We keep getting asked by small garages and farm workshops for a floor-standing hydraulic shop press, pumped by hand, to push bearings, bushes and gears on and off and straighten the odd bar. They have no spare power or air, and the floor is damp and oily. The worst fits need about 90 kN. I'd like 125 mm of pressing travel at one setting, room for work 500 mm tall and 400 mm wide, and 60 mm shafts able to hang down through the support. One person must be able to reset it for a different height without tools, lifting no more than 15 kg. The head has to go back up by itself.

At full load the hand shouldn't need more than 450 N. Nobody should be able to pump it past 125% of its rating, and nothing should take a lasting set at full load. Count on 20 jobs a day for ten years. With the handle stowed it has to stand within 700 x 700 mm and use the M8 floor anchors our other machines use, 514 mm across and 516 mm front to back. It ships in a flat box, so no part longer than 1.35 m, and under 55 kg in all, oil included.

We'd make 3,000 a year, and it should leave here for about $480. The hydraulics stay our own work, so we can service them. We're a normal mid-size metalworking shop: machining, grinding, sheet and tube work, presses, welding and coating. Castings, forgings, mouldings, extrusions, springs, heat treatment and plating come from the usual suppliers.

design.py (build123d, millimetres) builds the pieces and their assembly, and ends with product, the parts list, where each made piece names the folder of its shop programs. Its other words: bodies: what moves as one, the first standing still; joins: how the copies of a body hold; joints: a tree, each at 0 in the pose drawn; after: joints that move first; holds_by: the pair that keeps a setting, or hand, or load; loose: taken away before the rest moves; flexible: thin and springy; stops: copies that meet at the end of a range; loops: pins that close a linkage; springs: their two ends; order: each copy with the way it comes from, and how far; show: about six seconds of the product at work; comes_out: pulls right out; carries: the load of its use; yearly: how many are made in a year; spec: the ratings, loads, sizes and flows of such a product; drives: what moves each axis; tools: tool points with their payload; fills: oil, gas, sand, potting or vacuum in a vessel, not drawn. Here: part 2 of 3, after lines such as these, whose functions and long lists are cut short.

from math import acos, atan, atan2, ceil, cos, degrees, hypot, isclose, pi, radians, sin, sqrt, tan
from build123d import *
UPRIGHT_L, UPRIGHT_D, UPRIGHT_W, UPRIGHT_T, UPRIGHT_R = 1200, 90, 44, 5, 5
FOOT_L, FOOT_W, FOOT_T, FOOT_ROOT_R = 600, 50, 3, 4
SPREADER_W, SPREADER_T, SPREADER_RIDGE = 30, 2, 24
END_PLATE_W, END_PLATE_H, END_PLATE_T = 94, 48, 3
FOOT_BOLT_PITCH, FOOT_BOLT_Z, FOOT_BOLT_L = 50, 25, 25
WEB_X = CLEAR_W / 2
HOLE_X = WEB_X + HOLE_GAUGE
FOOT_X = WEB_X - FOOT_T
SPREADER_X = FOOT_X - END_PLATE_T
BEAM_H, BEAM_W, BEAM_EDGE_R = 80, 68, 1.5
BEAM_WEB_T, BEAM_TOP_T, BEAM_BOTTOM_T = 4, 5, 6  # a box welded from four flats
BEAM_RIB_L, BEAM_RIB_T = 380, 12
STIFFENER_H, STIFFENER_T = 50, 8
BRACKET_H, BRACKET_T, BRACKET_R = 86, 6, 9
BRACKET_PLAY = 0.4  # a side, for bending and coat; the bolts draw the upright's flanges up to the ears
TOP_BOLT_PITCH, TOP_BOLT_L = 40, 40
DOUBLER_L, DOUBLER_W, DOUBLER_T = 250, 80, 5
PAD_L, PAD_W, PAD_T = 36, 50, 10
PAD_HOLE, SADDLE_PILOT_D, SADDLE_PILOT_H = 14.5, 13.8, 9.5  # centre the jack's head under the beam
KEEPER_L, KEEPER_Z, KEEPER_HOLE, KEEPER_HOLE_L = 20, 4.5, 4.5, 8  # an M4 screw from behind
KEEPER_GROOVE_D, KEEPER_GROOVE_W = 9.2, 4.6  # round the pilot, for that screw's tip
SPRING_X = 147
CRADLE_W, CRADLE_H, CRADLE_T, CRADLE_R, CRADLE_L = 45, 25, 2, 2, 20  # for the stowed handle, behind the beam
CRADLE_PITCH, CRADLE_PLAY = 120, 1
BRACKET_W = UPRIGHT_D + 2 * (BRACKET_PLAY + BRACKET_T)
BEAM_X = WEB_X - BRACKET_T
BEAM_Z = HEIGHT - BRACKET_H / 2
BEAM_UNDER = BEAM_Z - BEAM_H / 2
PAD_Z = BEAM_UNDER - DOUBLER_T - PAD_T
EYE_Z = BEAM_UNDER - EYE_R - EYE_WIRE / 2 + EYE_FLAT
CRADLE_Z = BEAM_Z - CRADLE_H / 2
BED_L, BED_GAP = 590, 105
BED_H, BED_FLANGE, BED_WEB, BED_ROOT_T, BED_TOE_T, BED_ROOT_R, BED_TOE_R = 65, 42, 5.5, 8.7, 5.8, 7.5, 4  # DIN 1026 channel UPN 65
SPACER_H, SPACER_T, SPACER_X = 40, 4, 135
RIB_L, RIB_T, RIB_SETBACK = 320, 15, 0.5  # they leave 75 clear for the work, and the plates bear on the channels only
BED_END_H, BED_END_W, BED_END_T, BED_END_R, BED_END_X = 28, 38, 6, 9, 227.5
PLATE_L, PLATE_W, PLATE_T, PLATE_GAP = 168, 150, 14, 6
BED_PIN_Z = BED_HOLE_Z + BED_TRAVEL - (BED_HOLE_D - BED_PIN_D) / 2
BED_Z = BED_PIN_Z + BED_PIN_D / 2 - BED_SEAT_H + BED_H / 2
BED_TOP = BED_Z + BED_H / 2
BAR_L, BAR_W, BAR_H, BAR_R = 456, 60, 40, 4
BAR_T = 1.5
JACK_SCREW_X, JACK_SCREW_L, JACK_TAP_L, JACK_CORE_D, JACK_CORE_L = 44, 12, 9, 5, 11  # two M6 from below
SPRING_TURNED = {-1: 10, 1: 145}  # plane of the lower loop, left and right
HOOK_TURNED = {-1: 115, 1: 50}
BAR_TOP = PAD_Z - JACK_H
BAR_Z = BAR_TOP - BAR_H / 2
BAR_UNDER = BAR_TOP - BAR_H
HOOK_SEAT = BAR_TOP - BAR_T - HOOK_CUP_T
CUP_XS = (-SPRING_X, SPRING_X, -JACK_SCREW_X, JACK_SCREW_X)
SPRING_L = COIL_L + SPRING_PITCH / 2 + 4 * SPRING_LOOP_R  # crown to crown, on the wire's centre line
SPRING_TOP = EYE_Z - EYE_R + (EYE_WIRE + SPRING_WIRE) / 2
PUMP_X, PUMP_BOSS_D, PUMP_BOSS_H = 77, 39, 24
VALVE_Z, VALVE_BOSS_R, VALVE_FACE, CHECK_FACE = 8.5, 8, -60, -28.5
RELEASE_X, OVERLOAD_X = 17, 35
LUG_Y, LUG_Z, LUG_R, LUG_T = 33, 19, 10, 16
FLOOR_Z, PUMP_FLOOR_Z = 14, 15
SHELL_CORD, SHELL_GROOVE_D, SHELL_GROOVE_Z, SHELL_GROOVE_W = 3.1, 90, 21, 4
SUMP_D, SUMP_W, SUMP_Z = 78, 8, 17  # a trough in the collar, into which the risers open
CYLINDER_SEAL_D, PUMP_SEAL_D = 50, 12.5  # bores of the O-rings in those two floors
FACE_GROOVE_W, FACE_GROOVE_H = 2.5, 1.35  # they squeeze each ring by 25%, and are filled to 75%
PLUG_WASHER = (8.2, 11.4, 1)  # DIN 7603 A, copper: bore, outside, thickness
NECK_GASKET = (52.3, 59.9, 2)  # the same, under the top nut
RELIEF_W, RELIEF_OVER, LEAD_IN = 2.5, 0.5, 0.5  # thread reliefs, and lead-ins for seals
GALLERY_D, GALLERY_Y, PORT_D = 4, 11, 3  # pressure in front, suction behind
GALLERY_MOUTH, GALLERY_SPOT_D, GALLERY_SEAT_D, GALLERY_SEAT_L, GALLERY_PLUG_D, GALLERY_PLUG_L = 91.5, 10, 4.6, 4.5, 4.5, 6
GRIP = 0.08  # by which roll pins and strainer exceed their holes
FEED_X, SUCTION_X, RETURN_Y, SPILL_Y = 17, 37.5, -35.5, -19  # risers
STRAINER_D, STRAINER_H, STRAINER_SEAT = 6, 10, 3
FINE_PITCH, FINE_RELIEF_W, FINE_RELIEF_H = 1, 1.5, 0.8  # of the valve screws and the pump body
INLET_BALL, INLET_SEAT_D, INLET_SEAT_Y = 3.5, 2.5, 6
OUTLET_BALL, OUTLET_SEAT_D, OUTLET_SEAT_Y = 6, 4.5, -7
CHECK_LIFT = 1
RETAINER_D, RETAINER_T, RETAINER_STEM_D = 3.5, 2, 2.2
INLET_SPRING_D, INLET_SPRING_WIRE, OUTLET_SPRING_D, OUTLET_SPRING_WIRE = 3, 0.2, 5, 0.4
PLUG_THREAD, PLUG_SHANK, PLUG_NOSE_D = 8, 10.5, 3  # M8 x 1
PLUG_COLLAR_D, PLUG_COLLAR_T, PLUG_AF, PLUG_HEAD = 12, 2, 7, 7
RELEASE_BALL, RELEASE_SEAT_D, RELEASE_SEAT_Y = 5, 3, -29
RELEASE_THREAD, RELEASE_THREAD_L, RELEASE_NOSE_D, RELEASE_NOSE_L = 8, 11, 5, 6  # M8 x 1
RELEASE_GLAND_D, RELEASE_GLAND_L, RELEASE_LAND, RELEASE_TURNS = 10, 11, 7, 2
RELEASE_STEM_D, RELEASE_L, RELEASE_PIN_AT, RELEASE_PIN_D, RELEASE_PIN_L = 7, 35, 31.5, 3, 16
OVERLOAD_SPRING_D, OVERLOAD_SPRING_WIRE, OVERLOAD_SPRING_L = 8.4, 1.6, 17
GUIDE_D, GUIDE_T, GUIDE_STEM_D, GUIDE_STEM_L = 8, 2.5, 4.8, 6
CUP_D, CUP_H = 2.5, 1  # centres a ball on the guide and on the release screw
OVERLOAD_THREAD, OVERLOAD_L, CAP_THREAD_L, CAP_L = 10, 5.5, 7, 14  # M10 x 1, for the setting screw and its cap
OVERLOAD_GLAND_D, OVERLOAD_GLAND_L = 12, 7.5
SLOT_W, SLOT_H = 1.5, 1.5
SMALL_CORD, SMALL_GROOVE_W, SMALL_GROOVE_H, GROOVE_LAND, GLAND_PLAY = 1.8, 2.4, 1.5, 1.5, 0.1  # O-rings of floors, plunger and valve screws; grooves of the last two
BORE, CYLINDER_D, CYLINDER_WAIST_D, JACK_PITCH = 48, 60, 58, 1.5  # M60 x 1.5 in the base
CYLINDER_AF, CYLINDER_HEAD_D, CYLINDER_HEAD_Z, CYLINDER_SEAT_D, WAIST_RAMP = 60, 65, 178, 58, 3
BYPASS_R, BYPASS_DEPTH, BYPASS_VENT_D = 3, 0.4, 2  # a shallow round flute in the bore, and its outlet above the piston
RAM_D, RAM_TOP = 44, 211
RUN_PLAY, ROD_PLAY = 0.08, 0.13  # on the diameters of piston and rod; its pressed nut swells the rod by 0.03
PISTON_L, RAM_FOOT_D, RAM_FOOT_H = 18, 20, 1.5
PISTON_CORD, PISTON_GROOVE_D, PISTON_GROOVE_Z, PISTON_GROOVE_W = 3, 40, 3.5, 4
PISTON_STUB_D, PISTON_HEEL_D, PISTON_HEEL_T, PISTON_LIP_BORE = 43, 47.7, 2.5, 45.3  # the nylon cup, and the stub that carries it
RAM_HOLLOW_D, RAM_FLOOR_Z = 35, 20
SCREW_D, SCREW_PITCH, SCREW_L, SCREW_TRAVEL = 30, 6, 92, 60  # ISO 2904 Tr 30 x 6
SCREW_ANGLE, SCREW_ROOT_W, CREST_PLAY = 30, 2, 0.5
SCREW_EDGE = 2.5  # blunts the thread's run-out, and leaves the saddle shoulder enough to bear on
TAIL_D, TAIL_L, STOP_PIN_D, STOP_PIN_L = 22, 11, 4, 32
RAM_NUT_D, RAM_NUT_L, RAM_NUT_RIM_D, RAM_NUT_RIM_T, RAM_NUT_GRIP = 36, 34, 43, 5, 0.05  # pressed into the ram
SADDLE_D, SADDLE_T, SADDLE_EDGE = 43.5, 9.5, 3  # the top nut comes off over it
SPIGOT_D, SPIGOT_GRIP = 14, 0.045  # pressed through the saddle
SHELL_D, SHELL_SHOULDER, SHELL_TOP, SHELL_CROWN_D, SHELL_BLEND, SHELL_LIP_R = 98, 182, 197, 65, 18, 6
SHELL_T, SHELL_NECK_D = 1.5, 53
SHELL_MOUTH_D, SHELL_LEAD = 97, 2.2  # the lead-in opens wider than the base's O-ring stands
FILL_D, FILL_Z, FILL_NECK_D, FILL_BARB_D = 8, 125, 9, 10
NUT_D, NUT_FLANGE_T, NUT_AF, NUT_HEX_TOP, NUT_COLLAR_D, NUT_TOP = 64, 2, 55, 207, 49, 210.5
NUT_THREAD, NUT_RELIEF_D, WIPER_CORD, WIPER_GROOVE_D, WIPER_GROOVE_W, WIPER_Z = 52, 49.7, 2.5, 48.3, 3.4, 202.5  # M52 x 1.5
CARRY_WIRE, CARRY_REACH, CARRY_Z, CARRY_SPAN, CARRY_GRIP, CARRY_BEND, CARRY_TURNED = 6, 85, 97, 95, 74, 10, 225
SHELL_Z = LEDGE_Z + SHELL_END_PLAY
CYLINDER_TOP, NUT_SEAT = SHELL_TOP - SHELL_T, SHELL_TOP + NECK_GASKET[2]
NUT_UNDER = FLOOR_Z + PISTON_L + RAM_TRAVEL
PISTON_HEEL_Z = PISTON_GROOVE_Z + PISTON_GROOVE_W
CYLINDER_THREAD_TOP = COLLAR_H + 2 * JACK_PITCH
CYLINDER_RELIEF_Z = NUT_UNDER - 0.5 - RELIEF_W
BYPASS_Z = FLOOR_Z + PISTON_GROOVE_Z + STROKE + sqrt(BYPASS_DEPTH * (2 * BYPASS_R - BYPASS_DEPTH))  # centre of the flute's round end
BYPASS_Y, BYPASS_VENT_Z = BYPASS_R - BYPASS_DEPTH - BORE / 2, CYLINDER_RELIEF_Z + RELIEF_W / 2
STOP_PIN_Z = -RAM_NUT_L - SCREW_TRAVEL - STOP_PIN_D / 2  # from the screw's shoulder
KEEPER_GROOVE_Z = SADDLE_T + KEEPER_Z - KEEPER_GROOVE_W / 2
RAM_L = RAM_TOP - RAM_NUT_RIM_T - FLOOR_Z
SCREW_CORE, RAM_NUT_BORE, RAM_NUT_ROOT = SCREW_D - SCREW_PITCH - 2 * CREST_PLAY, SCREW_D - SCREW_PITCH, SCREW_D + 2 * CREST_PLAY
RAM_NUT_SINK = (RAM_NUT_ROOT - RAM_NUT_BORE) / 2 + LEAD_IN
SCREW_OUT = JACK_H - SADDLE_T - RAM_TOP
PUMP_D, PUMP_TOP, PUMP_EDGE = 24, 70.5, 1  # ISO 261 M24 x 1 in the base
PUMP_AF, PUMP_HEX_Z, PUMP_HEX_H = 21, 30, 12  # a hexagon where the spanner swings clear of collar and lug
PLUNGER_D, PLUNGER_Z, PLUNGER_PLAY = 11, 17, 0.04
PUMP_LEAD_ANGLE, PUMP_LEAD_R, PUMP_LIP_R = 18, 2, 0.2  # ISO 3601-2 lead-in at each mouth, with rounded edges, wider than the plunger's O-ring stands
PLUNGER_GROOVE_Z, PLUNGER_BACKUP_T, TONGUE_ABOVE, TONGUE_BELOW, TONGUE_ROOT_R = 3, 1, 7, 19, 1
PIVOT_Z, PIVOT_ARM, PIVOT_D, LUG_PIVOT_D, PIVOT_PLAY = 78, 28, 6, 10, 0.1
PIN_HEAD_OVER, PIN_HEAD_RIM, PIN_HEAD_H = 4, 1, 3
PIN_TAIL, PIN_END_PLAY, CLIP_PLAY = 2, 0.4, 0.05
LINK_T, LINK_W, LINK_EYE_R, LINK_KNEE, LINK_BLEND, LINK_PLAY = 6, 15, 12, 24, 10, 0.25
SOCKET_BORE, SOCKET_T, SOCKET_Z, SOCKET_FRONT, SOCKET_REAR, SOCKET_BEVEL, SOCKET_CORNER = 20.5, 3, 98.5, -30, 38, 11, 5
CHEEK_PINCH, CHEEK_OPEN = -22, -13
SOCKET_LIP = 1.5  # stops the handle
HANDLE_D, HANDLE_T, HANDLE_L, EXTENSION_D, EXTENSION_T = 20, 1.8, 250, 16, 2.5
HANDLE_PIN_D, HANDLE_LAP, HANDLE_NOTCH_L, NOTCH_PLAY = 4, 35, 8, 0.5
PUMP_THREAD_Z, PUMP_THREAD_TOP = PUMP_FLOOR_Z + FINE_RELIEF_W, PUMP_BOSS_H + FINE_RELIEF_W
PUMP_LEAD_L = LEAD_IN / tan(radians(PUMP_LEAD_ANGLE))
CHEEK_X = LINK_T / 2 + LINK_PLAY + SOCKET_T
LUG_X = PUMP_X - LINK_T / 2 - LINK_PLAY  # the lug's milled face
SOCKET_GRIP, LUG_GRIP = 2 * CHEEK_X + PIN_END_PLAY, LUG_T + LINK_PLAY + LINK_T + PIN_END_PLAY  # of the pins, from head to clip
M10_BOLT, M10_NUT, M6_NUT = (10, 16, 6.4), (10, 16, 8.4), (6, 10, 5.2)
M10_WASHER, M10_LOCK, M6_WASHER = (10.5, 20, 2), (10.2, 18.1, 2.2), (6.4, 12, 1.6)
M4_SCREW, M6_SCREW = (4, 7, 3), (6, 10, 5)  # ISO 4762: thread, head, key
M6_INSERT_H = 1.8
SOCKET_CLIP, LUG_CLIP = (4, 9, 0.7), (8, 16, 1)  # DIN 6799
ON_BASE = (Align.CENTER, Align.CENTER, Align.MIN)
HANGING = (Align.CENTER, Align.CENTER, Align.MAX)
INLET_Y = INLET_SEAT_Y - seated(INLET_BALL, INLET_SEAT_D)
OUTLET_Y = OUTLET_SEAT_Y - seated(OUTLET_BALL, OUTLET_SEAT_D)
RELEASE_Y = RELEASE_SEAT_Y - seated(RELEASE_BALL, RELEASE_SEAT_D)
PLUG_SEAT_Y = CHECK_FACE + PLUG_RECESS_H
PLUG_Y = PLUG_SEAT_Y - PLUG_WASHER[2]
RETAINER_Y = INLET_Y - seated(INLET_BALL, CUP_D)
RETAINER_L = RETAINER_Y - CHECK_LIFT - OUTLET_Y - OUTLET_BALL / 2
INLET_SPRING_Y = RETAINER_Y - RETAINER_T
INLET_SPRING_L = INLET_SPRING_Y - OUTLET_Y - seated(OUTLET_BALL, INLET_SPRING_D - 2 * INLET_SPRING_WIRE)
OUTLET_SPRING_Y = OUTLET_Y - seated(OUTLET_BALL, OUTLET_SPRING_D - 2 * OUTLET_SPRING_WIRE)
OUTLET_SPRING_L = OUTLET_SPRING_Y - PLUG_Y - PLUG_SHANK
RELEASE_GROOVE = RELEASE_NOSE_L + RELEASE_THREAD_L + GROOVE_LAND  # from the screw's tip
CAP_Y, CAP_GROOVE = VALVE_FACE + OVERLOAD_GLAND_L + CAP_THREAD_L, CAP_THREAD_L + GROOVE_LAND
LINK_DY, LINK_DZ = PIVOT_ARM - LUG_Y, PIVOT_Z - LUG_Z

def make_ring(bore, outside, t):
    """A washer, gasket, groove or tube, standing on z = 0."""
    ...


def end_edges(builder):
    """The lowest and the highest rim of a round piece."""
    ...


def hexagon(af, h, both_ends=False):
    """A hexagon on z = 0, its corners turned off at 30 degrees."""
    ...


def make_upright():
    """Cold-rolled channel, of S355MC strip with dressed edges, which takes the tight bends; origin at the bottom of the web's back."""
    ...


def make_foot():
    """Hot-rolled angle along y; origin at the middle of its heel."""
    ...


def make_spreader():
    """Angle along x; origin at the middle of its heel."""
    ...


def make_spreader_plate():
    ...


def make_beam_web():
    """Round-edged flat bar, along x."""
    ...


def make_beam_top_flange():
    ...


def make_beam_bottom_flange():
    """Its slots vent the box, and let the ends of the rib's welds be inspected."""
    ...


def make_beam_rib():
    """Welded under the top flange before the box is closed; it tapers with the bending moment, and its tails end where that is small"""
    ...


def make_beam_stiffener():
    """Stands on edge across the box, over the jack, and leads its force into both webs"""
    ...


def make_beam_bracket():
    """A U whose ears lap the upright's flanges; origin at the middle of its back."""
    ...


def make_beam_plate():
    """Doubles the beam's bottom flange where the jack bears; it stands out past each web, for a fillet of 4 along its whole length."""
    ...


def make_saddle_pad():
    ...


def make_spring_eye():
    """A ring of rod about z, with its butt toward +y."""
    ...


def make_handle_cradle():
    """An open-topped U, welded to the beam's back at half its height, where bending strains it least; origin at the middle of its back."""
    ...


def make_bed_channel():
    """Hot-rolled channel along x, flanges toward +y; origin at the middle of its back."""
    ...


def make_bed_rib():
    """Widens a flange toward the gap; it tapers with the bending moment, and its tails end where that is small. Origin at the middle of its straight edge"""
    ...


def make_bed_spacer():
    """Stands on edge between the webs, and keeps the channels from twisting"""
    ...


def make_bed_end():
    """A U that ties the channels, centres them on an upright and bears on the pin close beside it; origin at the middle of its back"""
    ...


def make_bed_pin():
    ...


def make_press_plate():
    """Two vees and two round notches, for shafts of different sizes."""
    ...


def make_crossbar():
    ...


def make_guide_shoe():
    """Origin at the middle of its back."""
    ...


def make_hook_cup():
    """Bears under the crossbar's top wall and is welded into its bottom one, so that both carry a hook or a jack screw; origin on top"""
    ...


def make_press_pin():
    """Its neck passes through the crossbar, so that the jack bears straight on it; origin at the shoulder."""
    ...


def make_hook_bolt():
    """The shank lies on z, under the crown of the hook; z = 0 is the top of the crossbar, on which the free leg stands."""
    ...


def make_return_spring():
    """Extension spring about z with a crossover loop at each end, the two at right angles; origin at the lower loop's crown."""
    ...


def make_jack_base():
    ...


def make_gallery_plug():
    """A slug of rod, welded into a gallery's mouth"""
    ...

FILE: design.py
def make_cylinder():
    """Honed tube, screwed down steel on steel over its O-ring: 550 N m clamps with 46 kN, and 650 bar lifts with 29. Drawn at its height in the jack"""
    relief, thread_end = (NUT_THREAD + RELIEF_OVER) / 2, CYLINDER_RELIEF_Z + RELIEF_W
    foot, waist, head, seat = CYLINDER_D / 2, CYLINDER_WAIST_D / 2, CYLINDER_HEAD_D / 2, CYLINDER_SEAT_D / 2
    with BuildPart() as cylinder:
        with BuildSketch(Plane.XZ) as wall:
            Polygon((BORE / 2, FLOOR_Z), (foot, FLOOR_Z), (foot, CYLINDER_THREAD_TOP), (waist, CYLINDER_THREAD_TOP + WAIST_RAMP),
                    (waist, CYLINDER_HEAD_Z - WAIST_RAMP), (head, CYLINDER_HEAD_Z), (head, CYLINDER_TOP - head + seat), (seat, CYLINDER_TOP),
                    (NUT_THREAD / 2, CYLINDER_TOP), (NUT_THREAD / 2, thread_end), (relief, thread_end), (relief, CYLINDER_RELIEF_Z),
                    (BORE / 2 + 0.7, CYLINDER_RELIEF_Z), (BORE / 2, CYLINDER_RELIEF_Z - 2), align=None)
            chamfer(wall.vertices().group_by(Axis.Y)[0].sort_by(Axis.X)[-1], 1)
        revolve(axis=Axis.Z)
        with BuildSketch(Plane.XY.offset(CYLINDER_HEAD_Z - WAIST_RAMP)):
            Circle(CYLINDER_AF)
            RegularPolygon(CYLINDER_AF / sqrt(3), 6, mode=Mode.SUBTRACT)
        extrude(amount=CYLINDER_AF, mode=Mode.SUBTRACT)
        # Past the stroke, oil runs along this flute behind the piston's cup and out by the vent, so that no seal crosses a hole
        with Locations((0, BYPASS_Y, BYPASS_Z)):
            Cylinder(BYPASS_R, CYLINDER_TOP - BYPASS_Z, align=ON_BASE, mode=Mode.SUBTRACT)
            Sphere(BYPASS_R, mode=Mode.SUBTRACT)
        with BuildSketch(Plane.XZ):
            with Locations((0, BYPASS_VENT_Z)):
                Circle(BYPASS_VENT_D / 2)
        extrude(amount=CYLINDER_D, mode=Mode.SUBTRACT)
    return cylinder.part


def make_ram():
    """Piston and rod in one, drilled hollow and bored for its nut; origin at its foot."""
    piston, rod = (BORE - RUN_PLAY) / 2, (RAM_D - ROD_PLAY) / 2
    stub, shoulder = (PISTON_STUB_D - RUN_PLAY) / 2, PISTON_HEEL_Z + PISTON_HEEL_T
    with BuildPart() as ram:
        with BuildSketch(Plane.XZ) as half:
            Polygon((0, 0), (RAM_FOOT_D / 2, 0), (RAM_FOOT_D / 2, RAM_FOOT_H), (stub, RAM_FOOT_H), (stub, shoulder), (piston, shoulder),
                    (piston, PISTON_L), (rod, PISTON_L), (rod, RAM_L - 2), (rod - 0.7, RAM_L), (0, RAM_L), align=None)
            chamfer(half.vertices().group_by(Axis.Y)[1].sort_by(Axis.X)[-1], LEAD_IN)
        revolve(axis=Axis.Z)
        with Locations((0, 0, PISTON_GROOVE_Z)):
            add(make_ring(PISTON_GROOVE_D, BORE, PISTON_GROOVE_W), mode=Mode.SUBTRACT)
        with Locations((0, 0, RAM_L)):
            Hole(RAM_HOLLOW_D / 2, RAM_L - RAM_FLOOR_Z)
            Hole(RAM_NUT_D / 2, RAM_NUT_L)
    return ram.part


def thread_groove(root, crest):
    """One turn of the trapezoidal thread's groove, from its root diameter to past its crests; it starts on +x at z = 0."""
    depth = 1.2 * (crest - root) / 2
    mouth = SCREW_ROOT_W / 2 + abs(depth) * tan(radians(SCREW_ANGLE / 2))
    with BuildPart() as groove:
        with BuildLine():
            Helix(SCREW_PITCH, SCREW_PITCH, root / 2)
        with BuildSketch(Plane.XZ):
            Polygon((root / 2, -SCREW_ROOT_W / 2), (root / 2 + depth, -mouth), (root / 2 + depth, mouth), (root / 2, SCREW_ROOT_W / 2), align=None)
        sweep(is_frenet=True)
    return groove.part


def ram_nut_blank():
    """Origin on top."""
    with BuildPart() as blank:
        Cylinder(RAM_NUT_RIM_D / 2, RAM_NUT_RIM_T, align=HANGING)
        Cylinder((RAM_NUT_D + RAM_NUT_GRIP) / 2, RAM_NUT_L, align=HANGING)
        chamfer(end_edges(blank), LEAD_IN)
        Hole(RAM_NUT_BORE / 2)
        chamfer(blank.edges(Select.LAST).filter_by(GeomType.CIRCLE), RAM_NUT_SINK)
    return blank.part


def make_ram_nut():
    """Carries the extension screw; its rim bears on the ram's end"""
    groove = thread_groove(RAM_NUT_ROOT, RAM_NUT_BORE)
    with BuildPart() as nut:
        add(ram_nut_blank())
        for turn in range(ceil(RAM_NUT_L / SCREW_PITCH) + 1):
            with Locations((0, 0, -(turn + 0.5) * SCREW_PITCH)):
                add(groove, mode=Mode.SUBTRACT)
    return nut.part


def extension_blank():
    """Origin at the shoulder."""
    with BuildPart() as blank:
        Cylinder(SCREW_D / 2, SCREW_L, align=HANGING)
        chamfer(blank.edges().sort_by(Axis.Z)[0], (SCREW_D - TAIL_D) / 2)
        chamfer(blank.edges().sort_by(Axis.Z)[-1], SCREW_EDGE)
        Cylinder((SPIGOT_D + SPIGOT_GRIP) / 2, SADDLE_T, align=ON_BASE)
        with Locations((0, 0, SADDLE_T)):
            Cone((SPIGOT_D + SPIGOT_GRIP) / 2, SADDLE_PILOT_D / 2, 2 * LEAD_IN, align=ON_BASE)
        Cylinder(SADDLE_PILOT_D / 2, SADDLE_T + SADDLE_PILOT_H, align=ON_BASE)
        Cylinder(TAIL_D / 2, SCREW_L + TAIL_L, align=HANGING)
        chamfer(end_edges(blank), LEAD_IN)
    return blank.part


def make_extension_screw():
    """Its spigot carries the saddle, and stands out of it as the grooved pilot in the pad; a pin through its tail stops it under the nut."""
    groove = thread_groove(SCREW_CORE, SCREW_D)
    with BuildPart() as screw:
        add(extension_blank())
        for turn in range(ceil(SCREW_L / SCREW_PITCH) + 1):
            with Locations((0, 0, -turn * SCREW_PITCH)):
                add(groove, mode=Mode.SUBTRACT)
        with Locations((0, 0, KEEPER_GROOVE_Z)):
            add(make_ring(KEEPER_GROOVE_D, SCREW_D, KEEPER_GROOVE_W), mode=Mode.SUBTRACT)
        with Locations(Location((0, 0, STOP_PIN_Z), (0, 90, 0))):
            Hole(STOP_PIN_D / 2)
    return screw.part


def make_saddle():
    with BuildPart() as saddle:
        Cylinder(SADDLE_D / 2, SADDLE_T, align=ON_BASE)
        fillet(saddle.edges().filter_by(GeomType.CIRCLE), SADDLE_EDGE)
        Hole(SPIGOT_D / 2)
        chamfer(saddle.edges(Select.LAST).filter_by(GeomType.CIRCLE), LEAD_IN)
    return saddle.part


def shell_cup():
    """The shell before it is pierced, at its height in the jack."""
    with BuildPart() as shell:
        with BuildSketch(Plane.XZ) as half:
            Polygon((0, SHELL_Z), (SHELL_D / 2, SHELL_Z), (SHELL_D / 2, SHELL_SHOULDER), (SHELL_CROWN_D / 2, SHELL_TOP), (0, SHELL_TOP), align=None)
            fillet(half.vertices().group_by(Axis.Y)[1], SHELL_BLEND)
            fillet(half.vertices().group_by(Axis.Y)[-1].sort_by(Axis.X)[-1], SHELL_LIP_R)
        revolve(axis=Axis.Z)
        offset(amount=-SHELL_T, openings=shell.faces().sort_by(Axis.Z)[0])
    return shell.part


def make_reservoir_shell():
    with BuildPart() as shell:
        add(shell_cup())
        with Locations((0, 0, SHELL_TOP)):
            Hole(SHELL_NECK_D / 2)
        with Locations((0, 0, SHELL_Z)):
            Cone(SHELL_MOUTH_D / 2, SHELL_D / 2 - SHELL_T, SHELL_LEAD, align=ON_BASE, mode=Mode.SUBTRACT)
        with BuildSketch(Plane.XZ):
            with Locations((0, FILL_Z)):
                Circle(FILL_D / 2)
        extrude(amount=-SHELL_D, mode=Mode.SUBTRACT)
    return shell.part


def carrying_path():
    """The loop's centre line; the rod's square-cut ends touch the shell, whose axis is z."""
    slope = atan2((CARRY_SPAN - CARRY_GRIP) / 2, CARRY_REACH - SHELL_D / 2)
    root = SHELL_D / 2 + CARRY_WIRE / 2 * sin(slope)
    with BuildLine(Plane.XZ) as path:
        FilletPolyline((root, CARRY_SPAN / 2), (CARRY_REACH, CARRY_GRIP / 2), (CARRY_REACH, -CARRY_GRIP / 2), (root, -CARRY_SPAN / 2), radius=CARRY_BEND)
    return path.wire()


def make_carrying_loop():
    path = carrying_path()
    with BuildPart() as loop:
        with BuildSketch(Plane(path @ 0, z_dir=path % 0)):
            Circle(CARRY_WIRE / 2)
        sweep(path=path)
    return loop.part


def make_top_nut():
    """Guides and stops the ram; at 300 N m it clamps the shell's crown solid on the cylinder's end. Drawn at its height in the jack."""
    with BuildPart() as nut:
        with Locations((0, 0, NUT_SEAT)):
            add(hexagon(NUT_AF, NUT_HEX_TOP - NUT_SEAT))
            Cylinder(NUT_D / 2, NUT_FLANGE_T, align=ON_BASE)
            Cylinder(NUT_COLLAR_D / 2, NUT_TOP - NUT_SEAT, align=ON_BASE)
            Cylinder(NUT_THREAD / 2, NUT_SEAT - NUT_UNDER, align=HANGING)
        chamfer(end_edges(nut), 1)
        with Locations((0, 0, CYLINDER_TOP)):
            add(make_ring(NUT_RELIEF_D, NUT_D, RELIEF_W), mode=Mode.SUBTRACT)
            Hole(RAM_D / 2)
        chamfer(nut.edges(Select.LAST).filter_by(GeomType.CIRCLE), LEAD_IN)
        with Locations((0, 0, WIPER_Z)):
            Cylinder(WIPER_GROOVE_D / 2, WIPER_GROOVE_W, mode=Mode.SUBTRACT)
    return nut.part


def make_pump_body():
    """Honed barrel, screwed down steel on steel over its O-ring: 150 N m keeps its nose seated against oil and link. Drawn at its height in the jack."""
    nose, bore, mouth = PUMP_D / 2 - FINE_RELIEF_H, PLUNGER_D / 2, PLUNGER_D / 2 + LEAD_IN
    with BuildPart() as pump:
        with BuildSketch(Plane.XZ) as wall:
            Polygon((mouth, PUMP_FLOOR_Z), (nose, PUMP_FLOOR_Z), (nose, PUMP_THREAD_Z - FINE_RELIEF_H), (PUMP_D / 2, PUMP_THREAD_Z), (PUMP_D / 2, PUMP_TOP),
                    (mouth, PUMP_TOP), (bore, PUMP_TOP - PUMP_LEAD_L), (bore, PUMP_FLOOR_Z + PUMP_LEAD_L), align=None)
            fillet(wall.vertices().group_by(Axis.X)[1], PUMP_LIP_R)
            fillet(wall.vertices().group_by(Axis.X)[0], PUMP_LEAD_R)
            chamfer(wall.vertices().group_by(Axis.X)[-1].sort_by(Axis.Y)[-1], PUMP_EDGE)
        revolve(axis=Axis.Z)
        with BuildSketch(Plane.XY.offset(PUMP_HEX_Z)):
            Circle(PUMP_D)
            RegularPolygon(PUMP_AF / sqrt(3), 6, mode=Mode.SUBTRACT)
        extrude(amount=PUMP_HEX_H, mode=Mode.SUBTRACT)
    return pump.part


def make_plunger():
    """Origin on its pivot."""
    with BuildPart() as plunger:
        with Locations((0, 0, TONGUE_ABOVE)):
            Cylinder((PLUNGER_D - PLUNGER_PLAY) / 2, TONGUE_ABOVE + PIVOT_Z - PLUNGER_Z, align=HANGING)
        chamfer(plunger.edges().filter_by(GeomType.CIRCLE), 0.5)
        with Locations((0, 0, PLUNGER_Z + PLUNGER_GROOVE_Z - PIVOT_Z)):
            add(make_ring(PLUNGER_D - 2 * SMALL_GROOVE_H, PUMP_D, SMALL_GROOVE_W + PLUNGER_BACKUP_T), mode=Mode.SUBTRACT)
        # Two flats leave a tongue between the socket's cheeks
        with BuildSketch(Plane.XZ):
            with GridLocations(LINK_T + PLUNGER_D, 0, 2, 1):
                RectangleRounded(PLUNGER_D, 2 * TONGUE_BELOW, TONGUE_ROOT_R)
        extrude(amount=PLUNGER_D, both=True, mode=Mode.SUBTRACT)
        with Locations(Plane.YZ):
            Hole(PIVOT_D / 2)
    return plunger.part


def teardrop(r):
    """A circle that runs out downward at 45 degrees into a rounded point."""
    with BuildSketch() as drop:
        Circle(r)
        with Locations((0, -r / sqrt(2))):
            Rectangle(r, r, rotation=45)
        fillet(drop.vertices().sort_by(Axis.Y)[0], SOCKET_T / 2)
    return drop.sketch


SOCKET_AXIS, SOCKET_R = SOCKET_Z - PIVOT_Z, SOCKET_BORE / 2 + SOCKET_T
SOCKET_MOUTH = Plane((0, SOCKET_FRONT, SOCKET_AXIS), x_dir=(-1, 0, 0), z_dir=(0, 1, 0))


def socket_form():
    """The socket's outside: a sleeve over two cheeks that close at the mouth."""
    cheek = [(SOCKET_T, SOCKET_FRONT), (SOCKET_T, CHEEK_PINCH), (CHEEK_X, CHEEK_OPEN), (CHEEK_X, SOCKET_REAR)]
    with BuildPart() as form:
        with BuildSketch(Plane.XY.offset(SOCKET_AXIS)) as plan:
            Polygon(*cheek, *[(-x, y) for x, y in reversed(cheek)], align=None)
            fillet(plan.vertices().filter_by_position(Axis.Y, CHEEK_PINCH, CHEEK_OPEN), 2 * SOCKET_T)
        extrude(amount=PUMP_TOP - SOCKET_Z)
        fillet(form.edges().filter_by(Axis.X).group_by(Axis.Z)[0], SOCKET_CORNER)
        extrude(SOCKET_MOUTH * teardrop(SOCKET_R), amount=SOCKET_REAR - SOCKET_FRONT)
        with BuildSketch(Plane.YZ):
            with Locations((SOCKET_REAR, SOCKET_AXIS + SOCKET_R)):
                RegularPolygon(SOCKET_BEVEL, 4)
        extrude(amount=2 * SOCKET_R, both=True, mode=Mode.SUBTRACT)
    return form.part


def socket_cores(past):
    """The handle's bore with its stop lip, and the slot between the cheeks; both run so far past the socket."""
    length = SOCKET_REAR - SOCKET_FRONT
    with BuildPart() as bore:
        extrude(SOCKET_MOUTH.offset(-past) * teardrop(SOCKET_BORE / 2), amount=past + length - SOCKET_T)
        extrude(SOCKET_MOUTH * teardrop(SOCKET_BORE / 2 - SOCKET_LIP), amount=length + past)
    with BuildPart() as slot:
        with Locations((0, CHEEK_OPEN + SOCKET_T, SOCKET_AXIS)):
            Box(2 * (CHEEK_X - SOCKET_T), length + past, SOCKET_Z - PUMP_TOP + past, align=(Align.CENTER, Align.MIN, Align.MAX))
        fillet(slot.edges().filter_by(Axis.Z), SOCKET_T / 2)
    return bore.part, slot.part


def make_handle_socket():
    """Origin on the plunger's pivot."""
    with BuildPart() as socket:
        add(socket_form())
        for core in socket_cores(1):
            add(core, mode=Mode.SUBTRACT)
        with Locations(Plane.YZ), Locations((0, 0), (PIVOT_ARM, 0)):
            Hole(PIVOT_D / 2)
    return socket.part


def make_pump_link():
    """Origin on its lower pivot."""
    with BuildPart() as link:
        with BuildSketch(Plane.YZ) as outline:
            Circle(LINK_EYE_R)
            with BuildLine():
                FilletPolyline((0, 0), (LINK_DY, LINK_KNEE), (LINK_DY, LINK_DZ), radius=2 * LINK_W)
                offset(amount=LINK_W / 2)
            make_face()
            fillet(outline.vertices().filter_by_position(Axis.Y, LINK_EYE_R / 2, LINK_EYE_R), LINK_BLEND)
            Circle(LUG_PIVOT_D / 2, mode=Mode.SUBTRACT)
            with Locations((LINK_DY, LINK_DZ)):
                Circle(PIVOT_D / 2, mode=Mode.SUBTRACT)
        extrude(amount=LINK_T / 2, both=True)
    return link.part


def clevis_pin(d, grip, clip):
    """A domed pin for a hole d, grooved for its clip; origin under the head."""
    groove, _, clip_t = clip
    rim = (d + PIN_HEAD_OVER) / 2
    with BuildPart() as pin:
        Cylinder((d - PIVOT_PLAY) / 2, grip + clip_t + PIN_TAIL, align=HANGING)
        chamfer(pin.edges().sort_by(Axis.Z)[0], LEAD_IN)
        with Locations((0, 0, -grip - clip_t - CLIP_PLAY)):
            add(make_ring(groove, d, clip_t + CLIP_PLAY), mode=Mode.SUBTRACT)
        with BuildSketch(Plane.XZ):
            with BuildLine():
                TangentArc((0, PIN_HEAD_H), (rim, PIN_HEAD_RIM), tangent=(1, 0))
                Polyline((rim, PIN_HEAD_RIM), (rim, 0), (0, 0), (0, PIN_HEAD_H))
            make_face()
        revolve(axis=Axis.Z)
    return pin.part


def make_socket_pin():
    return clevis_pin(PIVOT_D, SOCKET_GRIP, SOCKET_CLIP)


def make_lug_pin():
    return clevis_pin(LUG_PIVOT_D, LUG_GRIP, LUG_CLIP)


def make_release_screw():
    """Origin at the tip that bears on the ball."""
    land = RELEASE_NOSE_L + RELEASE_THREAD_L
    with BuildPart() as screw:
        for d, start, end in ((RELEASE_THREAD, RELEASE_NOSE_L, land - FINE_RELIEF_W), (RELEASE_GLAND_D - GLAND_PLAY, land, land + RELEASE_LAND)):
            with Locations((0, 0, start)):
                Cylinder(d / 2, end - start, align=ON_BASE)
        chamfer(screw.edges().filter_by(GeomType.CIRCLE), LEAD_IN)
        Cylinder(RELEASE_NOSE_D / 2, land, align=ON_BASE)
        with Locations((0, 0, land)):
            Cylinder(RELEASE_THREAD / 2 - FINE_RELIEF_H, RELEASE_THREAD_L, align=HANGING)
            Cylinder(RELEASE_STEM_D / 2, RELEASE_L - land, align=ON_BASE)
        chamfer(screw.edges().sort_by(Axis.Z)[-1], 0.5)
        with Locations((0, 0, RELEASE_GROOVE)):
            add(make_ring(RELEASE_GLAND_D - 2 * SMALL_GROOVE_H, RELEASE_GLAND_D, SMALL_GROOVE_W), mode=Mode.SUBTRACT)
        Cylinder(CUP_D / 2, CUP_H, align=ON_BASE, mode=Mode.SUBTRACT)
        with Locations(Location((0, 0, RELEASE_PIN_AT), (0, 90, 0))):
            Hole(RELEASE_PIN_D / 2)
    return screw.part


def make_overload_screw():
    """Sets the overload spring, deep in its bore and under the cap; origin at the face that bears on the spring"""
    with BuildPart() as screw:
        Cylinder(OVERLOAD_THREAD / 2, OVERLOAD_L, align=ON_BASE)
        chamfer(screw.edges().filter_by(GeomType.CIRCLE), LEAD_IN)
        with Locations((0, 0, OVERLOAD_L)):
            Box(OVERLOAD_GLAND_D, SLOT_W, SLOT_H, align=HANGING, mode=Mode.SUBTRACT)
    return screw.part


def make_overload_cap():
    """Seals the setting screw away: it tightens on its own shoulder, clear of the screw, and is painted over. Origin at its inner end."""
    with BuildPart() as cap:
        Cylinder(OVERLOAD_THREAD / 2, CAP_THREAD_L - FINE_RELIEF_W, align=ON_BASE)
        chamfer(cap.edges().filter_by(GeomType.CIRCLE), LEAD_IN)
        Cylinder(OVERLOAD_THREAD / 2 - FINE_RELIEF_H, CAP_THREAD_L, align=ON_BASE)
        with Locations((0, 0, CAP_THREAD_L)):
            Cylinder((OVERLOAD_GLAND_D - GLAND_PLAY) / 2, CAP_L - CAP_THREAD_L, align=ON_BASE)
        chamfer(cap.edges().sort_by(Axis.Z)[-1], LEAD_IN)
        with Locations((0, 0, CAP_GROOVE)):
            add(make_ring(OVERLOAD_GLAND_D - 2 * SMALL_GROOVE_H, OVERLOAD_GLAND_D, SMALL_GROOVE_W), mode=Mode.SUBTRACT)
        with Locations((0, 0, CAP_L)):
            Box(OVERLOAD_GLAND_D, SLOT_W, SLOT_H, align=HANGING, mode=Mode.SUBTRACT)
    return cap.part


def cupped_pin(head_d, head_t, stem_d, length):
    """A cupped head for a ball, on a stem for a spring; origin at the cup's rim."""
    with BuildPart() as pin:
        Cylinder(head_d / 2, head_t, align=ON_BASE)
        Cylinder(stem_d / 2, length, align=ON_BASE)
        chamfer(pin.edges().sort_by(Axis.Z)[-1], 0.3)
        Cylinder(CUP_D / 2, CUP_H, align=ON_BASE, mode=Mode.SUBTRACT)
    return pin.part


def make_ball_guide():
    """Centres the overload ball on its spring"""
    return cupped_pin(GUIDE_D, GUIDE_T, GUIDE_STEM_D, GUIDE_T + GUIDE_STEM_L)


def make_ball_retainer():
    """Centres the inlet ball, and limits its lift by meeting the seated outlet ball"""
    return cupped_pin(RETAINER_D, RETAINER_T, RETAINER_STEM_D, RETAINER_L)


def make_valve_plug():
    """Closes the check valves' bore; its nose limits the outlet ball's lift. Origin under the collar."""
    with BuildPart() as plug:
        Cylinder(PLUG_THREAD / 2, PLUG_SHANK, align=HANGING)
        chamfer(plug.edges().sort_by(Axis.Z)[0], 0.6)
        with Locations((0, 0, -FINE_RELIEF_W)):
            add(make_ring(PLUG_THREAD - 2 * FINE_RELIEF_H, PLUG_COLLAR_D, FINE_RELIEF_W), mode=Mode.SUBTRACT)
        Cylinder(PLUG_NOSE_D / 2, OUTLET_Y - OUTLET_BALL / 2 - CHECK_LIFT - PLUG_Y, align=HANGING)
        Cylinder(PLUG_COLLAR_D / 2, PLUG_COLLAR_T, align=ON_BASE)
        add(hexagon(PLUG_AF, PLUG_HEAD))
    return plug.part


def make_inlet_spring():
    return make_ring(INLET_SPRING_D - 2 * INLET_SPRING_WIRE, INLET_SPRING_D, INLET_SPRING_L)


def make_outlet_spring():
    return make_ring(OUTLET_SPRING_D - 2 * OUTLET_SPRING_WIRE, OUTLET_SPRING_D, OUTLET_SPRING_L)


def make_overload_spring():
    return make_ring(OVERLOAD_SPRING_D - 2 * OVERLOAD_SPRING_WIRE, OVERLOAD_SPRING_D, OVERLOAD_SPRING_L)


def make_handle_tube():
    """The half that goes into the socket; its notch takes the extension's pin"""
    with BuildPart() as tube:
        add(make_ring(HANDLE_D - 2 * HANDLE_T, HANDLE_D, HANDLE_L))
        Box(2 * HANDLE_D, HANDLE_PIN_D + NOTCH_PLAY, HANDLE_NOTCH_L, align=ON_BASE, mode=Mode.SUBTRACT)
    return tube.part


def make_handle_extension():
    """The outer half; its notch turns the release screw"""
    with BuildPart() as tube:
        add(make_ring(EXTENSION_D - 2 * EXTENSION_T, EXTENSION_D, HANDLE_L))
        Box(2 * EXTENSION_D, RELEASE_PIN_D + NOTCH_PLAY, HANDLE_NOTCH_L, align=ON_BASE, mode=Mode.SUBTRACT)
        with Locations(Location((0, 0, HANDLE_L - HANDLE_LAP), (0, 90, 0))):
            Hole(HANDLE_PIN_D / 2)
    return tube.part


# ---- Bought parts
def make_bolt(d, af, head, length):
    with BuildPart() as bolt:
        Cylinder(d / 2, length, align=HANGING)
        chamfer(bolt.edges().sort_by(Axis.Z)[0], 0.6)
        add(hexagon(af, head))
    return bolt.part


def make_cap_screw(d, head, key, length):
    """ISO 4762."""
    with BuildPart() as screw:
        Cylinder(d / 2, length, align=HANGING)
        Cylinder(head / 2, d, align=ON_BASE)
        chamfer(end_edges(screw), d / 10)
        with BuildSketch(Plane.XY.offset(d)):
            RegularPolygon(key / sqrt(3), 6)
        extrude(amount=-d / 2, mode=Mode.SUBTRACT)
    return screw.part


def make_nut(d, af, h):
    with BuildPart() as nut:
        add(hexagon(af, h, both_ends=True))
        Hole(d / 2)
    return nut.part


def make_lock_nut(d, af, h, insert):
    """ISO 7040, with the collar that holds its nylon ring."""
    with BuildPart() as nut:
        add(hexagon(af, h, both_ends=True))
        with Locations((0, 0, h)):
            Cone(0.47 * af, 0.4 * af, insert, align=ON_BASE)
        Hole(d / 2)
    return nut.part


def make_split_ring(bore, outside, t):
    """A lock washer, pressed flat, or a back-up ring."""
    with BuildPart() as ring:
        add(make_ring(bore, outside, t))
        Box(outside, t / 2, t, align=(Align.MIN, Align.CENTER, Align.MIN), mode=Mode.SUBTRACT)
    return ring.part


def make_clip(groove, outside, t):
    """DIN 6799, without the reliefs between its three teeth"""
    with BuildPart() as clip:
        add(make_ring(groove, outside, t))
        Box(outside, 0.85 * groove, t, align=(Align.MIN, Align.CENTER, Align.MIN), mode=Mode.SUBTRACT)
    return clip.part


def make_slotted_pin(d, length):
    """ISO 8752."""
    with BuildPart() as pin:
        Cylinder((d + GRIP) / 2, length, align=ON_BASE)
        chamfer(pin.edges().filter_by(GeomType.CIRCLE), d / 10)
        Hole(0.3 * d)
        Box(d, d / 10, length, align=(Align.MAX, Align.CENTER, Align.MIN), mode=Mode.SUBTRACT)
    return pin.part


def make_ball(d):
    with BuildPart() as ball:
        Sphere(d / 2)
    return ball.part


def make_o_ring(bore, cord):
    with BuildPart() as ring:
        Torus((bore + cord) / 2, cord / 2)
    return ring.part


def make_piston_cup():
    """Hard nylon; the O-ring inside spreads its lip and keeps it on the ram. Origin at the lip's end"""
    with BuildPart() as cup:
        Cone(BORE / 2, PISTON_HEEL_D / 2, PISTON_GROOVE_W + PISTON_HEEL_T, align=ON_BASE)
        Hole(PISTON_STUB_D / 2)
        Cylinder(PISTON_LIP_BORE / 2, PISTON_GROOVE_W, align=ON_BASE, mode=Mode.SUBTRACT)
    return cup.part


def make_strainer():
    """A thimble of wire gauze"""
    with BuildPart() as strainer:
        Cylinder((STRAINER_D + GRIP) / 2, STRAINER_H, align=ON_BASE)
        Cylinder(STRAINER_D / 2 - 0.6, STRAINER_H - 0.6, align=ON_BASE, mode=Mode.SUBTRACT)
        with Locations((0, 0, STRAINER_SEAT + 1)), PolarLocations(0, 2, angular_range=180):
            Box(2 * STRAINER_D, 2, STRAINER_H / 2, align=ON_BASE, mode=Mode.SUBTRACT)
    return strainer.part


def make_fill_plug():
    """Rubber bung; origin under its head"""
    r, neck, barb = FILL_D / 2, FILL_NECK_D / 2, FILL_BARB_D / 2
    with BuildPart() as plug:
        with BuildSketch(Plane.XZ) as half:
            Polygon((0, -SHELL_T - 4), (r - 1, -SHELL_T - 4), (barb, -SHELL_T - 0.3), (neck, -SHELL_T - 0.3), (neck, 0), (r + 2.5, 0), (r + 2.5, 3), (0, 3), align=None)
            fillet(half.vertices().group_by(Axis.Y)[-1].sort_by(Axis.X)[-1], 2)
        revolve(axis=Axis.Z)
    return plug.part


# ---- Places
TO_FRONT, TO_REAR, TO_RIGHT, TO_LEFT = (90, 0, 0), (-90, 0, 0), (0, 90, 0), (0, -90, 0)  # where a piece's z points
SIDES = (Rot(0, 0, 180), Rot(0, 0, 0))  # left, right; of the bed's channels: front, rear
TOP_BOLT_SEATS = [Location((sx * HOLE_X, sy * BRACKET_W / 2, BEAM_Z + sz * TOP_BOLT_PITCH / 2), way)
                  for sx in (-1, 1) for sy, way in ((-1, TO_FRONT), (1, TO_REAR)) for sz in (1, -1)]
FOOT_BOLT_SEATS = [side * Location((SPREADER_X, sy * FOOT_BOLT_PITCH / 2, FOOT_BOLT_Z), TO_LEFT) for side in SIDES for sy in (-1, 1)]

NUT_SEATS = [seat * Location((0, 0, -grip), (180, 0, 0))
             for seats, grip in ((TOP_BOLT_SEATS, BRACKET_T + BRACKET_PLAY + UPRIGHT_T), (FOOT_BOLT_SEATS, END_PLATE_T + FOOT_T + UPRIGHT_T)) for seat in seats]
STOW_Y, STOW_Z = BEAM_W / 2 + CRADLE_T + CRADLE_PLAY, CRADLE_Z + CRADLE_T  # the handle's halves lie in the cradles, clear of the floor anchors
STOW_TUBE = Location((-HANDLE_L / 2, STOW_Y + HANDLE_D / 2, STOW_Z + HANDLE_D / 2), TO_RIGHT)
STOW_EXTENSION = Location((-HANDLE_L / 2, STOW_Y + 1.5 * HANDLE_D + 1, STOW_Z + EXTENSION_D / 2), TO_RIGHT)
SCREW_TURNED = 360 * SCREW_OUT / SCREW_PITCH
SCREW_PLACE = Location((0, 0, PAD_Z - SADDLE_T), (0, 0, SCREW_TURNED))


def in_jack(x, y, z, turn=(0, 0, 0)):
    return Location((x, y, BAR_TOP + z), turn)


def in_bore(x, y):
    """On a valve's axis, with z toward the front."""
    return in_jack(x, y, VALVE_Z, TO_FRONT)


if __name__ == "__main__":
    upright, foot, spreader_plate = make_upright(), make_foot(), make_spreader_plate()
    beam_web, beam_bracket, spring_eye, handle_cradle = make_beam_web(), make_beam_bracket(), make_spring_eye(), make_handle_cradle()
    bed_channel, bed_rib, bed_spacer, bed_end = make_bed_channel(), make_bed_rib(), make_bed_spacer(), make_bed_end()
    bed_pin, press_plate = make_bed_pin(), make_press_plate()
    guide_shoe, hook_cup, hook_bolt, return_spring = make_guide_shoe(), make_hook_cup(), make_hook_bolt(), make_return_spring()
    top_bolt, foot_bolt = make_bolt(*M10_BOLT, TOP_BOLT_L), make_bolt(*M10_BOLT, FOOT_BOLT_L)
    washer, lock_washer, nut = make_ring(*M10_WASHER), make_split_ring(*M10_LOCK), make_nut(*M10_NUT)
    hook_washer, hook_nut, jack_screw = make_ring(*M6_WASHER), make_lock_nut(*M6_NUT, M6_INSERT_H), make_cap_screw(*M6_SCREW, JACK_SCREW_L)
    gallery_plug, socket_pin, socket_clip = make_gallery_plug(), make_socket_pin(), make_clip(*SOCKET_CLIP)
    plunger_groove, plunger_root = PLUNGER_Z + PLUNGER_GROOVE_Z, PLUNGER_D - 2 * SMALL_GROOVE_H

    assembly = Compound(children=[
        *[side * Location((WEB_X, 0, FOOT_T)) * upright for side in SIDES],  # Upright
        *[side * Location((FOOT_X, 0, 0)) * foot for side in SIDES],  # Foot
        Location((0, 0, SPREADER_RIDGE), (-135, 0, 0)) * make_spreader(),  # Spreader-1
        *[side * Location((SPREADER_X, 0, FOOT_BOLT_Z), TO_RIGHT) * spreader_plate for side in SIDES],  # Spreader plate
        *[side * Location((0, (BEAM_W - BEAM_WEB_T) / 2, BEAM_Z)) * beam_web for side in SIDES],  # Beam web
        Location((0, 0, BEAM_Z + (BEAM_H - BEAM_TOP_T) / 2)) * make_beam_top_flange(),  # Beam top flange-1
        Location((0, 0, BEAM_UNDER)) * make_beam_bottom_flange(),  # Beam bottom flange-1
        Location((0, 0, BEAM_UNDER + BEAM_H - BEAM_TOP_T - BEAM_RIB_T)) * make_beam_rib(),  # Beam rib-1
        Location((0, 0, BEAM_UNDER + BEAM_BOTTOM_T + STIFFENER_H / 2), (0, 0, 90)) * make_beam_stiffener(),  # Beam stiffener-1
        *[side * Location((BEAM_X, 0, BEAM_Z)) * beam_bracket for side in SIDES],  # Beam bracket
        Location((0, 0, BEAM_UNDER - DOUBLER_T)) * make_beam_plate(),  # Beam plate-1
        Location((0, 0, PAD_Z)) * make_saddle_pad(),  # Saddle pad-1
        Location((0, PAD_W / 2, PAD_Z + KEEPER_Z), TO_REAR) * make_cap_screw(*M4_SCREW, KEEPER_L),  # Keeper screw-1
        *[Location((s * SPRING_X, 0, EYE_Z), TO_FRONT) * spring_eye for s in (-1, 1)],  # Spring eye
        *[Location((s * CRADLE_PITCH / 2, (BEAM_W + CRADLE_W) / 2, CRADLE_Z), TO_LEFT) * handle_cradle for s in (-1, 1)],  # Handle cradle
        *[seat * top_bolt for seat in TOP_BOLT_SEATS],  # Top bolt
        *[seat * foot_bolt for seat in FOOT_BOLT_SEATS],  # Foot bolt
        *[seat * washer for seat in NUT_SEATS],  # Washer
        *[seat * Location((0, 0, M10_WASHER[2])) * lock_washer for seat in NUT_SEATS],  # Lock washer
        *[seat * Location((0, 0, M10_WASHER[2] + M10_LOCK[2])) * nut for seat in NUT_SEATS],  # Nut

        *[Location((s * HOLE_X, 0, BED_PIN_Z), TO_FRONT) * bed_pin for s in (-1, 1)],  # Bed pin
        *[side * Location((0, BED_GAP / 2, BED_Z)) * bed_channel for side in SIDES],  # Bed channel
        *[side * Location((0, (BED_GAP - RIB_T) / 2, BED_Z + s * (BED_H / 2 - RIB_SETBACK)), (-90 * s, 0, 0)) * bed_rib for side in SIDES for s in (1, -1)],  # Bed rib
        *[side * Location((SPACER_X, 0, BED_Z), (0, 0, 90)) * bed_spacer for side in SIDES],  # Bed spacer
        *[side * Location((BED_END_X, 0, BED_Z - (BED_H - BED_END_H) / 2)) * bed_end for side in SIDES],  # Bed end
        Location((-(PLATE_L + PLATE_GAP) / 2, 0, BED_TOP + PLATE_T), (0, 180, 0)) * press_plate,  # Press plate-1
        Location(((PLATE_L + PLATE_GAP) / 2, 0, BED_TOP)) * press_plate,  # Press plate-2

        Location((0, 0, BAR_Z)) * make_crossbar(),  # Crossbar-1
        *[side * Location((BAR_L / 2, 0, BAR_Z)) * guide_shoe for side in SIDES],  # Guide shoe
        Location((0, 0, BAR_UNDER)) * make_press_pin(),  # Press pin-1
        *[Location((x, 0, BAR_TOP - BAR_T)) * hook_cup for x in CUP_XS],  # Hook cup
        *[Location((s * SPRING_X, 0, BAR_TOP), (0, 0, HOOK_TURNED[s])) * hook_bolt for s in (-1, 1)],  # Hook bolt
        *[Location((s * SPRING_X, 0, HOOK_SEAT), (180, 0, 0)) * hook_washer for s in (-1, 1)],  # Hook washer
        *[Location((s * SPRING_X, 0, HOOK_SEAT - M6_WASHER[2]), (180, 0, 0)) * hook_nut for s in (-1, 1)],  # Hook nut
        *[Location((s * JACK_SCREW_X, 0, HOOK_SEAT), (180, 0, 0)) * jack_screw for s in (-1, 1)],  # Jack screw
        *[Location((s * SPRING_X, 0, SPRING_TOP - SPRING_L), (0, 0, SPRING_TURNED[s])) * return_spring for s in (-1, 1)],  # Return spring

        in_jack(0, 0, 0) * make_jack_base(),  # Jack base-1
        in_jack(0, 0, FLOOR_Z - FACE_GROOVE_H + SMALL_CORD / 2) * make_o_ring(CYLINDER_SEAL_D, SMALL_CORD),  # Cylinder seal-1
        in_jack(0, 0, 0) * make_cylinder(),  # Cylinder-1
        in_jack(0, 0, FLOOR_Z) * make_ram(),  # Ram-1
        in_jack(0, 0, FLOOR_Z + PISTON_GROOVE_Z + PISTON_GROOVE_W / 2) * make_o_ring(PISTON_GROOVE_D, PISTON_CORD),  # Piston seal-1
        in_jack(0, 0, FLOOR_Z + PISTON_GROOVE_Z) * make_piston_cup(),  # Piston cup-1
        in_jack(0, 0, RAM_TOP) * make_ram_nut(),  # Ram nut-1
        SCREW_PLACE * make_extension_screw(),  # Extension screw-1
        SCREW_PLACE * make_saddle(),  # Saddle-1
        SCREW_PLACE * Location((-STOP_PIN_L / 2, 0, STOP_PIN_Z), TO_RIGHT) * Rot(0, 0, 180) * make_slotted_pin(STOP_PIN_D, STOP_PIN_L),  # Stop pin-1
        in_jack(0, 0, SHELL_GROOVE_Z + SHELL_GROOVE_W / 2) * make_o_ring(SHELL_GROOVE_D, SHELL_CORD),  # Base gasket-1
        in_jack(0, 0, 0) * make_reservoir_shell(),  # Reservoir shell-1
        in_jack(0, 0, CARRY_Z, (0, 0, CARRY_TURNED)) * make_carrying_loop(),  # Carrying loop-1
        in_jack(0, SHELL_D / 2, FILL_Z, TO_REAR) * make_fill_plug(),  # Fill plug-1
        in_jack(0, 0, SHELL_TOP) * make_ring(*NECK_GASKET),  # Neck gasket-1
        in_jack(0, 0, 0) * make_top_nut(),  # Top nut-1
        in_jack(0, 0, WIPER_Z) * make_o_ring(RAM_D, WIPER_CORD),  # Ram seal-1

        in_jack(PUMP_X, 0, PUMP_FLOOR_Z - FACE_GROOVE_H + SMALL_CORD / 2) * make_o_ring(PUMP_SEAL_D, SMALL_CORD),  # Pump seal-1
        in_jack(PUMP_X, 0, 0) * make_pump_body(),  # Pump body-1
        in_jack(PUMP_X, 0, PIVOT_Z) * make_plunger(),  # Plunger-1
        in_jack(PUMP_X, 0, plunger_groove + SMALL_GROOVE_W - SMALL_CORD / 2) * make_o_ring(plunger_root, SMALL_CORD),  # Plunger seal-1
        in_jack(PUMP_X, 0, plunger_groove + SMALL_GROOVE_W) * make_split_ring(plunger_root, PLUNGER_D, PLUNGER_BACKUP_T),  # Plunger backup ring-1
        in_jack(PUMP_X, 0, PIVOT_Z) * make_handle_socket(),  # Handle socket-1
        in_jack(PUMP_X, LUG_Y, LUG_Z) * make_pump_link(),  # Pump link-1
        *[in_jack(PUMP_X + CHEEK_X, y, PIVOT_Z, TO_RIGHT) * socket_pin for y in (0, PIVOT_ARM)],  # Socket pin
        *[in_jack(PUMP_X + CHEEK_X - SOCKET_GRIP, y, PIVOT_Z, TO_LEFT) * Rot(0, 0, -90) * socket_clip for y in (0, PIVOT_ARM)],  # Socket clip
        in_jack(LUG_X - LUG_T + LUG_GRIP, LUG_Y, LUG_Z, TO_RIGHT) * make_lug_pin(),  # Lug pin-1
        in_jack(LUG_X - LUG_T, LUG_Y, LUG_Z, TO_LEFT) * Rot(0, 0, -90) * make_clip(*LUG_CLIP),  # Lug clip-1

        *[in_jack(GALLERY_MOUTH - GALLERY_SEAT_L, s * GALLERY_Y, VALVE_Z, TO_RIGHT) * gallery_plug for s in (-1, 1)],  # Gallery plug
        in_jack(SUCTION_X, GALLERY_Y, SUMP_Z - STRAINER_SEAT) * make_strainer(),  # Strainer-1
        in_bore(PUMP_X, INLET_Y) * make_ball(INLET_BALL),  # Inlet ball-1
        in_bore(PUMP_X, RETAINER_Y) * make_ball_retainer(),  # Ball retainer-1
        in_bore(PUMP_X, INLET_SPRING_Y) * make_inlet_spring(),  # Inlet spring-1
        in_bore(PUMP_X, OUTLET_Y) * make_ball(OUTLET_BALL),  # Outlet ball-1
        in_bore(PUMP_X, OUTLET_SPRING_Y) * make_outlet_spring(),  # Outlet spring-1
        in_bore(PUMP_X, PLUG_SEAT_Y) * make_ring(*PLUG_WASHER),  # Plug washer-1
        in_bore(PUMP_X, PLUG_Y) * make_valve_plug(),  # Valve plug-1
        in_bore(RELEASE_X, RELEASE_Y) * make_ball(RELEASE_BALL),  # Release ball-1
